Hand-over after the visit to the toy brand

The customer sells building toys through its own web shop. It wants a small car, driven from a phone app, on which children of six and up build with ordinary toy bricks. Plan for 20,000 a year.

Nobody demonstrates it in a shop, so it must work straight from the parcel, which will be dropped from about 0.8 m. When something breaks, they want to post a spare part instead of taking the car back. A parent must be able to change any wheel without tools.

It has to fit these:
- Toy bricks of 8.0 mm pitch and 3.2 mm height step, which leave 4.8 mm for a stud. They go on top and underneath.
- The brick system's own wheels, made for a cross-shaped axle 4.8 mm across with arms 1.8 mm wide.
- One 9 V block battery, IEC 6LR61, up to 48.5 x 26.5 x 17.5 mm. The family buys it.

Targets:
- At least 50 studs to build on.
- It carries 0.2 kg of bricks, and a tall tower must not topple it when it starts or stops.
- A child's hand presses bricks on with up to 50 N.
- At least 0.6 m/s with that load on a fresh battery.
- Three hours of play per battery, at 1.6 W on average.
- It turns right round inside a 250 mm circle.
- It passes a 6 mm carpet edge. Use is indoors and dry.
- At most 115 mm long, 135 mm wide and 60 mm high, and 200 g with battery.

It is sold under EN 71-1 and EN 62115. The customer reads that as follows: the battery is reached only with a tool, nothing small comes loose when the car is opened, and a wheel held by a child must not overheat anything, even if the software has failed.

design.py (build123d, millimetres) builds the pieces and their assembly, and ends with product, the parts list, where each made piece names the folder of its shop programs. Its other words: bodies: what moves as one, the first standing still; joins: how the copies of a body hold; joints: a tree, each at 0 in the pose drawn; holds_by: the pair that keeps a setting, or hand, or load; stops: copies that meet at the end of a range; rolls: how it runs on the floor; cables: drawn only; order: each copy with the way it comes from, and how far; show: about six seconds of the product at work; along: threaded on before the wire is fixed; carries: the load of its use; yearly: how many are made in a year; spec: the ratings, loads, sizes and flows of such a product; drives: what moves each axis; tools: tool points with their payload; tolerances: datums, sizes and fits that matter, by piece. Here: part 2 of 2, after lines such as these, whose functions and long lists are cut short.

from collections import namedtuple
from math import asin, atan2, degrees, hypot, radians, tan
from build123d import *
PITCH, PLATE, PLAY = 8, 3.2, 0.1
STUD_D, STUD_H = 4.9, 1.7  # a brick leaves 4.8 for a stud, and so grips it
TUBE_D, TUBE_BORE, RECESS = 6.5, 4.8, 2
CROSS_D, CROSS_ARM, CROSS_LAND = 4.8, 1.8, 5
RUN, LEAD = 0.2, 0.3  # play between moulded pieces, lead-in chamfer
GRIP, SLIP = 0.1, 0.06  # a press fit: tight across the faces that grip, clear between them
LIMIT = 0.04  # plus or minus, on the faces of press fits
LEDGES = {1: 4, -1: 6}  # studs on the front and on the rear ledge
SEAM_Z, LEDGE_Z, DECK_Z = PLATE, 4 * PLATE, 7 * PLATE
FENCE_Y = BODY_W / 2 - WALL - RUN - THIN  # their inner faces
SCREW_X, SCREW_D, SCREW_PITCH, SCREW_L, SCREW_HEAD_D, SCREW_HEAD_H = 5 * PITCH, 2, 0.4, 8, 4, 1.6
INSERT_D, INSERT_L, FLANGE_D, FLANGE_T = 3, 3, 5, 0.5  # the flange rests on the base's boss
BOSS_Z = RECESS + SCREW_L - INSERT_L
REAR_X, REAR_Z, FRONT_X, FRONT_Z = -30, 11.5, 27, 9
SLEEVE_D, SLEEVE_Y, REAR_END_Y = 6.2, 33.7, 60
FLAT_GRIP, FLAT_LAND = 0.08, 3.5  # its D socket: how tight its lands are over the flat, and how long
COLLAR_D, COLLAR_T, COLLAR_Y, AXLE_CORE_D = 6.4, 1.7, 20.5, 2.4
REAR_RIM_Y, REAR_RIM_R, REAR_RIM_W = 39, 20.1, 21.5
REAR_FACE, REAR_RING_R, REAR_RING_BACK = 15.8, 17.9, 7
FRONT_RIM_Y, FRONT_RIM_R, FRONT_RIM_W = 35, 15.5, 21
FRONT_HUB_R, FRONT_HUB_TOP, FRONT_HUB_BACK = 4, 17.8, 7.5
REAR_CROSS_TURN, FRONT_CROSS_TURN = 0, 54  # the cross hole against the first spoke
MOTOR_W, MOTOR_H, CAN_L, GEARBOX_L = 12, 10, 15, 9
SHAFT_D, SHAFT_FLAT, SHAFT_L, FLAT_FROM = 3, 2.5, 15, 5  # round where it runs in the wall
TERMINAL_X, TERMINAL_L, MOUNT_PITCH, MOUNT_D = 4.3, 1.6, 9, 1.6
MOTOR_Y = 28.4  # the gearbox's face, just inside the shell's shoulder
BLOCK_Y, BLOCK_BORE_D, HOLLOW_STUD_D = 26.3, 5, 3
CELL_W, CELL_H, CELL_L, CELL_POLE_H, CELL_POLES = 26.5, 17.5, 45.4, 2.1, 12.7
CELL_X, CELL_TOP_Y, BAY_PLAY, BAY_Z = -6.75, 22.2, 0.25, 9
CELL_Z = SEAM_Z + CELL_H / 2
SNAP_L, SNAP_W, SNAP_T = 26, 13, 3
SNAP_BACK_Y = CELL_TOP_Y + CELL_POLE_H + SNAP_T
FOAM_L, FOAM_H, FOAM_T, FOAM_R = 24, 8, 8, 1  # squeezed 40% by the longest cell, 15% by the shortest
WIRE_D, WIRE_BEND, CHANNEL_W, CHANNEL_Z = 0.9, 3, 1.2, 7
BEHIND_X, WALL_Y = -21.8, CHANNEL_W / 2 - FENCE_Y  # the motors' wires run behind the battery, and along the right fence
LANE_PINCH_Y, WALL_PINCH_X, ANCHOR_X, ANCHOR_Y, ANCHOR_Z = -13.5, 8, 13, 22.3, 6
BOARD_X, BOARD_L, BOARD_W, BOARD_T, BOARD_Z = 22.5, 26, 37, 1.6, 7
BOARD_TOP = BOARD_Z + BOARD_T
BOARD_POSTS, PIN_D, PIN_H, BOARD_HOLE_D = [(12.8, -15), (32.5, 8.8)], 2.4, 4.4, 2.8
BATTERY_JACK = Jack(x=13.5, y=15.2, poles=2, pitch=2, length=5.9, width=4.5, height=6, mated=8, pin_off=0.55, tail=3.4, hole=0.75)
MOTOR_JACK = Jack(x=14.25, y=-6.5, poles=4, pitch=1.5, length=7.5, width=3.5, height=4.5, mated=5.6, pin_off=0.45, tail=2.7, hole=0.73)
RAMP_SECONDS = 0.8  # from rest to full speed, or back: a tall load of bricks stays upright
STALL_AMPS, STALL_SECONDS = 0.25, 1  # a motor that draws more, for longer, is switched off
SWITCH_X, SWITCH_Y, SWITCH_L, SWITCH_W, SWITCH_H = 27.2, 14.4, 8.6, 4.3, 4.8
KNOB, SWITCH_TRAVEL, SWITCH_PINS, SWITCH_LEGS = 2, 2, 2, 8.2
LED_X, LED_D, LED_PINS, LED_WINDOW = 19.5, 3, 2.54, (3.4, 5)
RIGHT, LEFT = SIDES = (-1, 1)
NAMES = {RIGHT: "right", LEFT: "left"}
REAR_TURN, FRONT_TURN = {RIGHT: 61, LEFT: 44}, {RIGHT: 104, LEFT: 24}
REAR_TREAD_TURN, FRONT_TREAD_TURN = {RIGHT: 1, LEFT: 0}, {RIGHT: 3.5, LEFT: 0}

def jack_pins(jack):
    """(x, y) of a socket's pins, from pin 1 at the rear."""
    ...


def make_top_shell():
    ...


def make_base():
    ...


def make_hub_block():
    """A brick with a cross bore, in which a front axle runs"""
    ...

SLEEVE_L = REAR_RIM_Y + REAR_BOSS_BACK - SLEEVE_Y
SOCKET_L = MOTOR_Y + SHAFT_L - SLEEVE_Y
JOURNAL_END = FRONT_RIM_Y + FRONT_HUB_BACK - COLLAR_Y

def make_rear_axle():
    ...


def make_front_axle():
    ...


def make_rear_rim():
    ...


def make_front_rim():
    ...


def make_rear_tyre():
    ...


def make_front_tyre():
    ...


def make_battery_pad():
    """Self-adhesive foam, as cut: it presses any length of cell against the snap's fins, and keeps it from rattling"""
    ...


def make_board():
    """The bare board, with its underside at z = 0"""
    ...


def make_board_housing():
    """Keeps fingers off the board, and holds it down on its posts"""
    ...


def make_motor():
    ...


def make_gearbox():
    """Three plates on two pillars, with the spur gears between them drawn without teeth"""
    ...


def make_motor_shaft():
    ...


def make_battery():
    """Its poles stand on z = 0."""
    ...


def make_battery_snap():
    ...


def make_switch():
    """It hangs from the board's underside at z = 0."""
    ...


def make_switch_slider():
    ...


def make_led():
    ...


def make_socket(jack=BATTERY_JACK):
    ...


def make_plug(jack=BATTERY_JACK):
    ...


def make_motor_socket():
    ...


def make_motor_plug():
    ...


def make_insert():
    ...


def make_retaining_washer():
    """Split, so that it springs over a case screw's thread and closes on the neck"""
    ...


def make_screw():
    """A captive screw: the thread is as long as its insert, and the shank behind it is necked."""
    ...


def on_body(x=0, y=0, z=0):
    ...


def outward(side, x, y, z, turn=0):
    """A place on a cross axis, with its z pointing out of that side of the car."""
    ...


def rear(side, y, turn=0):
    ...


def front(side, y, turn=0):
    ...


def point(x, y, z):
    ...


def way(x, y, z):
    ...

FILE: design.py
if __name__ == "__main__":
    motor, gearbox, motor_shaft = make_motor(), make_gearbox(), make_motor_shaft()
    rear_axle, rear_rim, rear_tyre = make_rear_axle(), make_rear_rim(), make_rear_tyre()
    front_axle, front_rim, front_tyre = make_front_axle(), make_front_rim(), make_front_tyre()
    hub_block, screw, insert, washer = make_hub_block(), make_screw(), make_insert(), make_retaining_washer()
    assembly = Compound(children=[
        on_body() * make_base(),  # Base-1
        on_body() * make_top_shell(),  # Top shell-1
        *[on_body(end * SCREW_X, 0, RECESS) * Rot(180, 0, 0) * screw for end in LEDGES],  # Case screw
        *[on_body(end * SCREW_X, 0, BOSS_Z) * Rot(180, 0, 0) * insert for end in LEDGES],  # Insert
        *[on_body(end * SCREW_X, 0, BOSS_Z - LEAD - PLAY) * washer for end in LEDGES],  # Retaining washer
        *[rear(side, MOTOR_Y) * motor for side in SIDES],  # Motor
        *[rear(side, MOTOR_Y) * gearbox for side in SIDES],  # Gearbox
        *[rear(side, MOTOR_Y, REAR_TURN[side] + REAR_CROSS_TURN) * motor_shaft for side in SIDES],  # Motor shaft
        *[rear(side, SLEEVE_Y, REAR_TURN[side] + REAR_CROSS_TURN) * rear_axle for side in SIDES],  # Rear axle
        *[rear(side, REAR_RIM_Y, REAR_TURN[side]) * rear_rim for side in SIDES],  # Rear rim
        *[rear(side, REAR_RIM_Y, REAR_TREAD_TURN[side]) * rear_tyre for side in SIDES],  # Rear tyre
        *[on_body(FRONT_X, side * BLOCK_Y, SEAM_Z) * hub_block for side in SIDES],  # Hub block
        *[front(side, COLLAR_Y, FRONT_TURN[side] + FRONT_CROSS_TURN) * front_axle for side in SIDES],  # Front axle
        *[front(side, FRONT_RIM_Y, FRONT_TURN[side]) * front_rim for side in SIDES],  # Front rim
        *[front(side, FRONT_RIM_Y, FRONT_TREAD_TURN[side]) * front_tyre for side in SIDES],  # Front tyre
        on_body(z=BOARD_Z) * make_board(),  # Control board-1
        on_body() * make_board_housing(),  # Board housing-1
        on_body(SWITCH_X, SWITCH_Y, BOARD_Z) * make_switch(),  # Slide switch-1
        on_body(SWITCH_X + SWITCH_TRAVEL / 2, SWITCH_Y, BOARD_Z) * make_switch_slider(),  # Switch slider-1
        on_body(LED_X, SWITCH_Y, BOARD_Z) * make_led(),  # Blue LED-1
        on_body(BATTERY_JACK.x, BATTERY_JACK.y, BOARD_TOP) * make_socket(),  # Socket-1
        on_body(BATTERY_JACK.x, BATTERY_JACK.y, BOARD_TOP) * make_plug(),  # Plug-1
        on_body(MOTOR_JACK.x, MOTOR_JACK.y, BOARD_TOP) * make_motor_socket(),  # Motor socket-1
        on_body(MOTOR_JACK.x, MOTOR_JACK.y, BOARD_TOP) * make_motor_plug(),  # Motor plug-1
        outward(LEFT, CELL_X, -FENCE_Y, CHANNEL_Z + FOAM_H / 2) * make_battery_pad(),  # Battery pad-1
        outward(LEFT, CELL_X, CELL_TOP_Y, CELL_Z) * make_battery(),  # Battery-1
        outward(LEFT, CELL_X, CELL_TOP_Y + CELL_POLE_H, CELL_Z) * make_battery_snap(),  # Battery snap-1
    ])


# ---- Wiring
def wire(colour, *corners):
    """A 28 AWG wire along these corners, each rounded."""
    with BuildLine() as run:
        FilletPolyline(*corners, radius=WIRE_BEND)
    path = run.wire()
    count = round(path.length / 1.5)
    return {"d": WIRE_D, "finish": f"{colour} plastic", "through": [["chassis", point(*(path @ (k / count))), way(*(path % (k / count)))] for k in range(count + 1)]}


WIRE_Z, RISE_Y = SEAM_Z + WIRE_D / 2 + 0.05, -24
LOOP_X, LOOP_Y = (9, 17.3), 28.4  # the well between the battery, the left fence and the hub block
MOTOR_WIRES = [(RIGHT, 1), (RIGHT, -1), (LEFT, 1), (LEFT, -1)]  # side and pole, from pin 1, and from the top of their stack


def into_plug(jack, pin, from_x, from_y):
    """The last corners of a wire: up beside the housing, across it, and down into its plug."""
    plug_top = BOARD_TOP + jack.mated
    top = plug_top + WIRE_BEND + PLAY
    return (from_x, from_y, top), (*jack_pins(jack)[pin], top), (*jack_pins(jack)[pin], plug_top)


def motor_wire(pin, side, pole):
    """From a terminal down to the floor, through a slotted post behind the battery, along the channel, through a second post and up to the plug."""
    tag_y = side * (MOTOR_Y - GEARBOX_L - CAN_L - TERMINAL_L + WIRE_D / 2)
    tag_x, lane_x, z = REAR_X + pole * TERMINAL_X, jack_pins(MOTOR_JACK)[pin][0], WIRE_Z + (len(MOTOR_WIRES) - 1 - pin) * WIRE_D
    start = [(tag_x, tag_y, REAR_Z - 0.75)] + [(tag_x, tag_y, z)] * (pole < 0)
    return wire("red" if pole > 0 else "black", *start, (BEHIND_X, tag_y, z), (BEHIND_X, WALL_Y, z), (lane_x, WALL_Y, z), *into_plug(MOTOR_JACK, pin, lane_x, RISE_Y))


def battery_wire(pin):
    """From the snap's front end, round the well with slack to lift the battery out, and through the slotted post to the plug."""
    half = (pin - 0.5) * WIRE_D
    near, far, high, low = LOOP_X[0], LOOP_X[1] + 1.3 * half, CELL_Z + half, WIRE_Z + WIRE_D / 2 - half
    return wire("black" if pin else "red", (CELL_X + SNAP_L / 2, SNAP_BACK_Y - SNAP_T / 2, high), (far, LOOP_Y, high), (far, LOOP_Y, low), (near, LOOP_Y, low),
                (near, ANCHOR_Y, low), (far, ANCHOR_Y, low), *into_plug(BATTERY_JACK, pin, far, ANCHOR_Y))


GEARMOTOR = "N20 micro metal gear motor, brushed, 9 V 0.5 A at stall, 50:1, 300 rpm, hardened D shaft 3 x 15 with 600 MPa yield, with 100 nF suppression capacitor"
SWITCH = "slide switch SPDT with detent, SS-12D07 with a knob 2 long, 8.6 x 4.3, 12 V 0.1 A"
GREY, BLUE = "#b9cbd2 plastic", "#0aa5e0 plastic"
COPIES = {RIGHT: 1, LEFT: 2}
ABOVE, BELOW = way(0, 0, 1), way(0, 0, -1)


def on_side(side, *pieces):
    return [f"{piece}-{COPIES[side]}" for piece in pieces]


def held(*places):
    return {"features": [{"at": list(place), "size": [-LIMIT, LIMIT]} for place in places]}


def gripping(d, *places):
    """The ribs or lands, about these places, that grip a pin of diameter d."""
    return {"features": [{"at": list(place), "d": d - GRIP, "size": [-LIMIT, LIMIT]} for place in places]}


def wheel_steps(end, side):
    rim, band = on_side(side, f"{end} rim", f"{end} tyre")
    name = f"{end.lower()} {NAMES[side]} wheel"
    return [{"group": name, "steps": [{"put": [rim]}, {"put": [band], "from": [0, side, 0], "travel": 25}]},
            {"put": [f"@{name}"], "from": [0, side, 0], "travel": 30}]


def hub_steps(side):
    block, axle = on_side(side, "Hub block", "Front axle")
    name = f"{NAMES[side]} hub"
    return [{"group": name, "steps": [{"put": [block]}, {"put": [axle], "from": [0, -side, 0], "travel": 35}]},
            {"put": [f"@{name}"], "from": ABOVE, "travel": 20}]


product = {
    "name": "App-controlled brick-compatible toy robot car",
    "yearly": 20000,
    "pieces": {
        "Base": {"folder": "base", "material": "ABS", "finish": GREY},
        "Top shell": {"folder": "top_shell", "material": "ABS", "finish": GREY},
        "Hub block": {"folder": "hub_block", "material": "ABS", "finish": GREY},
        "Board housing": {"folder": "board_housing", "material": "ABS", "finish": GREY},
        "Rear axle": {"folder": "rear_axle", "material": "acetal (POM)", "finish": "black plastic"},
        "Front axle": {"folder": "front_axle", "material": "acetal (POM)", "finish": "black plastic"},
        "Rear rim": {"folder": "rear_rim", "material": "ABS", "finish": BLUE},
        "Front rim": {"folder": "front_rim", "material": "ABS", "finish": BLUE},
        # The rear tyres are soft (60 Shore A) and grip; the front ones are hard (95 Shore A), and slide sideways in a turn
        "Rear tyre": {"folder": "rear_tyre", "material": "TPE", "finish": "black rubber"},
        "Front tyre": {"folder": "front_tyre", "material": "TPU", "finish": "black rubber"},
        "Battery pad": {"folder": "battery_pad", "material": "foam", "finish": "black foam"},
        "Control board": {"folder": "control_board", "material": "FR4", "finish": "green plastic"},
        "Case screw": {"bought": "captive pan head screw M2 x 8 with necked shank, cross recess and slot", "material": "steel", "finish": "zinc steel", "grams": 0.25,
                       "threads": [{"male": True, "d": SCREW_D, "pitch": SCREW_PITCH, "from": [0, 0, INSERT_L - SCREW_L], "to": [0, 0, -SCREW_L]}]},
        "Insert": {"bought": "flanged heat-set bush, knurled, M2 thread, 3 long, 3 across, flange 5 x 0.5", "material": "brass", "finish": "brass", "grams": 0.15,
                   "threads": [{"male": False, "d": SCREW_D, "pitch": SCREW_PITCH, "from": [0, 0, 0], "to": [0, 0, -INSERT_L]}]},
        "Retaining washer": {"bought": "split retaining washer 1.4 x 3.2 x 0.4", "material": "acetal (POM)", "finish": "black plastic", "grams": 0.004},
        # Motor, gearbox and shaft are one bought unit, as are the switch and its slider
        "Motor": {"bought": GEARMOTOR, "material": "steel", "finish": "zinc steel", "grams": 5.5},
        "Gearbox": {"bought": GEARMOTOR, "material": "brass", "finish": "brass", "grams": 3.2},
        "Motor shaft": {"bought": GEARMOTOR, "material": "steel", "finish": "stainless steel", "grams": 0.9},
        "Slide switch": {"bought": SWITCH, "material": "steel", "finish": "zinc steel", "grams": 0.5},
        "Switch slider": {"bought": SWITCH, "material": "PA6", "finish": "black plastic", "grams": 0.05},
        "Blue LED": {"bought": "blue LED, 3 mm, 3 V 20 mA", "material": "epoxy", "finish": "#bcd8ff plastic", "grams": 0.1},
        "Socket": {"bought": "JST B2B-PH-K socket, 2 poles, 2 A", "material": "PA6", "finish": "white plastic", "grams": 0.15},
        "Plug": {"bought": "JST PHR-2 keyed plug with crimped contacts, 2 A", "material": "PA6", "finish": "white plastic", "grams": 0.15},
        "Motor socket": {"bought": "JST B4B-ZR socket, 4 poles, 1 A", "material": "PA6", "finish": "white plastic", "grams": 0.15},
        "Motor plug": {"bought": "JST ZHR-4 keyed plug with crimped contacts, 1 A", "material": "PA6", "finish": "white plastic", "grams": 0.15},
        "Battery": {"bought": "alkaline block battery 6LR61, 9 V 0.55 Ah", "material": "steel", "finish": "#303236 paint", "grams": 45},
        "Battery snap": {"bought": "PP3 battery snap with two leads", "material": "PVC", "finish": "black plastic", "grams": 1.5},
    },
    "bodies": {
        "chassis": ["Base-1", "Top shell-1"],
        **{f"rear {NAMES[s]}": on_side(s, "Motor shaft", "Rear axle", "Rear rim", "Rear tyre") for s in SIDES},
        **{f"front {NAMES[s]}": on_side(s, "Front axle", "Front rim", "Front tyre") for s in SIDES},
        "slider": ["Switch slider-1"],
    },
    "joins": [
        # Axles, wheels, hub blocks and housing are push fits; a tyre is stretched over its rim, with its bead in the well
        *[[*on_side(s, *pair), "press"] for s in SIDES for pair in (("Rear axle", "Motor shaft"), ("Rear rim", "Rear axle"), ("Rear tyre", "Rear rim"),
                                                                   ("Front rim", "Front axle"), ("Front tyre", "Front rim"))],
        *[[*on_side(s, "Hub block"), "Base-1", "press"] for s in SIDES],
        *[[*on_side(s, "Gearbox"), "Base-1", "snap"] for s in SIDES],
        ["Board housing-1", "Base-1", "press"],
        *[[f"Insert-{k}", "Top shell-1", "press"] for k in (1, 2)],  # knurled, and pressed in hot
        *[[f"Retaining washer-{k}", f"Case screw-{k}", "snap"] for k in (1, 2)],
        ["Battery pad-1", "Base-1", "glue"],
        ["Battery snap-1", "Battery-1", "press"],  # its sprung studs click on the poles
        *[[part, "Control board-1", "solder"] for part in ("Slide switch-1", "Blue LED-1", "Socket-1", "Motor socket-1")],
        ["Plug-1", "Socket-1", "press"], ["Motor plug-1", "Motor socket-1", "press"],  # held by the connector's own friction lock
    ],
    "joints": [
        *[{"name": f"rear {NAMES[s]} wheel", "type": "hinge", "on": "chassis", "moves": f"rear {NAMES[s]}", "at": point(REAR_X, s * MOTOR_Y, REAR_Z), "axis": [0, 1, 0]} for s in SIDES],
        *[{"name": f"front {NAMES[s]} wheel", "type": "hinge", "on": "chassis", "moves": f"front {NAMES[s]}", "at": point(FRONT_X, s * BLOCK_Y, FRONT_Z), "axis": [0, 1, 0]} for s in SIDES],
        {"name": "power switch", "type": "slide", "on": "chassis", "moves": "slider", "at": point(SWITCH_X, SWITCH_Y, BOARD_Z - SWITCH_H), "axis": way(-1, 0, 0),
         "range": [0, SWITCH_TRAVEL], "holds_by": ["Switch slider-1", "Slide switch-1"]},
    ],
    "stops": [{"joint": "power switch", "at": at, "between": ["Switch slider-1", "Slide switch-1"]} for at in (0, SWITCH_TRAVEL)],
    "drives": [{"joint": f"rear {NAMES[s]} wheel", "by": on_side(s, "Motor", "Motor shaft"), "rated": 0.015, "peak": 0.06, "speed": 1800, "brake": False,
                "ramp_seconds": RAMP_SECONDS, "stall_cut_off": {"amps": STALL_AMPS, "seconds": STALL_SECONDS}} for s in SIDES],
    "tools": [{"on": "Top shell-1", "at": point(0, 0, DECK_Z), "payload_kg": 0.2}],
    "rolls": {"along": [1, 0, 0], "wheels": [[f"{end.lower()} {NAMES[s]} wheel", *on_side(s, f"{end} tyre")] for end in ("Rear", "Front") for s in SIDES]},
    "carries": [{"on": ["Top shell-1"], "newtons": 2}],
    # Battery, 9 V, 0.18 A on average: snap, Plug-1, J1, 0.5 A resettable fuse, reverse diode, and a 4 A MOSFET that comes on softly.
    # The slide switch carries only the MOSFET's gate current, 0.1 mA; it cuts both rails and so the drives.
    # Motor rail, 8.6 V, 0.9 A at most, clamped at 11 V when the car is pushed by hand: DRV8833, limited to 0.43 A a motor.
    # Bridge A, left motor, and bridge B, right motor: each by a resettable fuse of its own (holds 0.16 A, trips by 0.37 A), J2 and Motor plug-1.
    # Logic rail, 3.3 V, 15 mA, from an MCP1703A: the Bluetooth module, which drives the bridges and the blue LED, and reads the battery, both motors' currents and the bridges' fault line.
    # There are no brakes and no encoders. The module ramps every change of speed, also when it stops on a lost link, and switches a stalled motor off.
    "cables": [battery_wire(0), battery_wire(1), *[motor_wire(pin, *row) for pin, row in enumerate(MOTOR_WIRES)]],
    "order": [
        {"put": ["Base-1"]},
        {"put": ["Case screw-1", "Case screw-2"], "from": BELOW, "travel": 15},
        {"put": ["Retaining washer-1", "Retaining washer-2"], "from": ABOVE, "travel": 12},
        {"group": "board", "steps": [{"put": ["Control board-1"]},
                                     {"put": ["Slide switch-1", "Switch slider-1"], "from": BELOW, "travel": 8},
                                     {"put": ["Blue LED-1"], "from": BELOW, "travel": 8},
                                     {"put": ["Socket-1", "Motor socket-1"], "from": ABOVE, "travel": 8}]},
        {"put": ["@board"], "from": ABOVE, "travel": 20},
        {"put": ["Board housing-1"], "from": ABOVE, "travel": 20},
        *[{"put": on_side(s, "Motor", "Gearbox", "Motor shaft"), "from": ABOVE, "travel": 20} for s in SIDES],
        {"put": ["Motor plug-1"], "from": ABOVE, "travel": 12},
        {"put": ["Battery pad-1"], "from": ABOVE, "travel": 15},
        *[step for s in SIDES for step in hub_steps(s)],
        {"group": "battery", "steps": [{"put": ["Battery-1"]}, {"put": ["Battery snap-1"], "from": [0, 1, 0], "travel": 8}]},
        {"put": ["@battery"], "from": ABOVE, "travel": 25},
        {"put": ["Plug-1"], "from": ABOVE, "travel": 12},
        {"group": "shell", "steps": [{"put": ["Top shell-1"]}, {"put": ["Insert-1", "Insert-2"], "from": BELOW, "travel": 10}]},
        {"put": ["@shell"], "from": ABOVE, "travel": 30},
        # The case screws, which wait in their bosses, are tightened now
        *[{"put": on_side(s, "Rear axle"), "from": [0, s, 0], "travel": 15} for s in SIDES],
        *[step for end in ("Rear", "Front") for s in SIDES for step in wheel_steps(end, s)],
    ],
    "show": [
        {"move": {"power switch": SWITCH_TRAVEL}, "seconds": 0.6},
        {"light": True, "seconds": 0.4},
        {"move": {"roll": 250}, "seconds": 2},
        {"move": {"roll": -100}, "seconds": 2},
        {"move": {"roll": 0}, "seconds": 1},
    ],
    "tolerances": {
        "Top shell": held((PITCH / 2 + STUD_D / 2, PITCH / 2, DECK_Z + 0.7)),
        "Base": held((TUBE_D / 2, 0, 1), *[(x + PIN_D / 2, y, BOARD_TOP + 1) for x, y in BOARD_POSTS],
                     *[(FRONT_X + end * PITCH / 2 + STUD_D / 2, s * BLOCK_Y, SEAM_Z + 0.7) for s in SIDES for end in SIDES]),
        "Hub block": gripping(STUD_D, *[(end * PITCH / 2, 0, 1) for end in SIDES]),
        "Board housing": gripping(PIN_D, (*BOARD_POSTS[1], BOARD_TOP + 1)),
        # One core pin forms both lands of the socket, so the limits hold over the flat too
        "Rear axle": held((0, (FLAT_GRIP - SHAFT_D) / 2, SOCKET_L - FLAT_LAND / 2), (CROSS_D / 2, 0, SLEEVE_L + CROSS_LAND)),
        "Front axle": held((CROSS_D / 2, 0, JOURNAL_END + CROSS_LAND)),
        "Rear rim": gripping(CROSS_D, (0, 0, REAR_FACE - CROSS_LAND / 2)),
        "Front rim": gripping(CROSS_D, (0, 0, FRONT_HUB_TOP - CROSS_LAND / 2)),
    },
    # 113 g as sold, and 45 g of battery; the load is a child's hand that presses bricks on
    "spec": {"size": [103, 121, 50], "grams": 158, "volts": 9, "watts": 1.6, "run_hours": 3,
             "loads": [{"on": "Top shell-1", "newtons": 50, "way": [0, 0, -1], "at": point(-PITCH, 0, DECK_Z)}]},
}
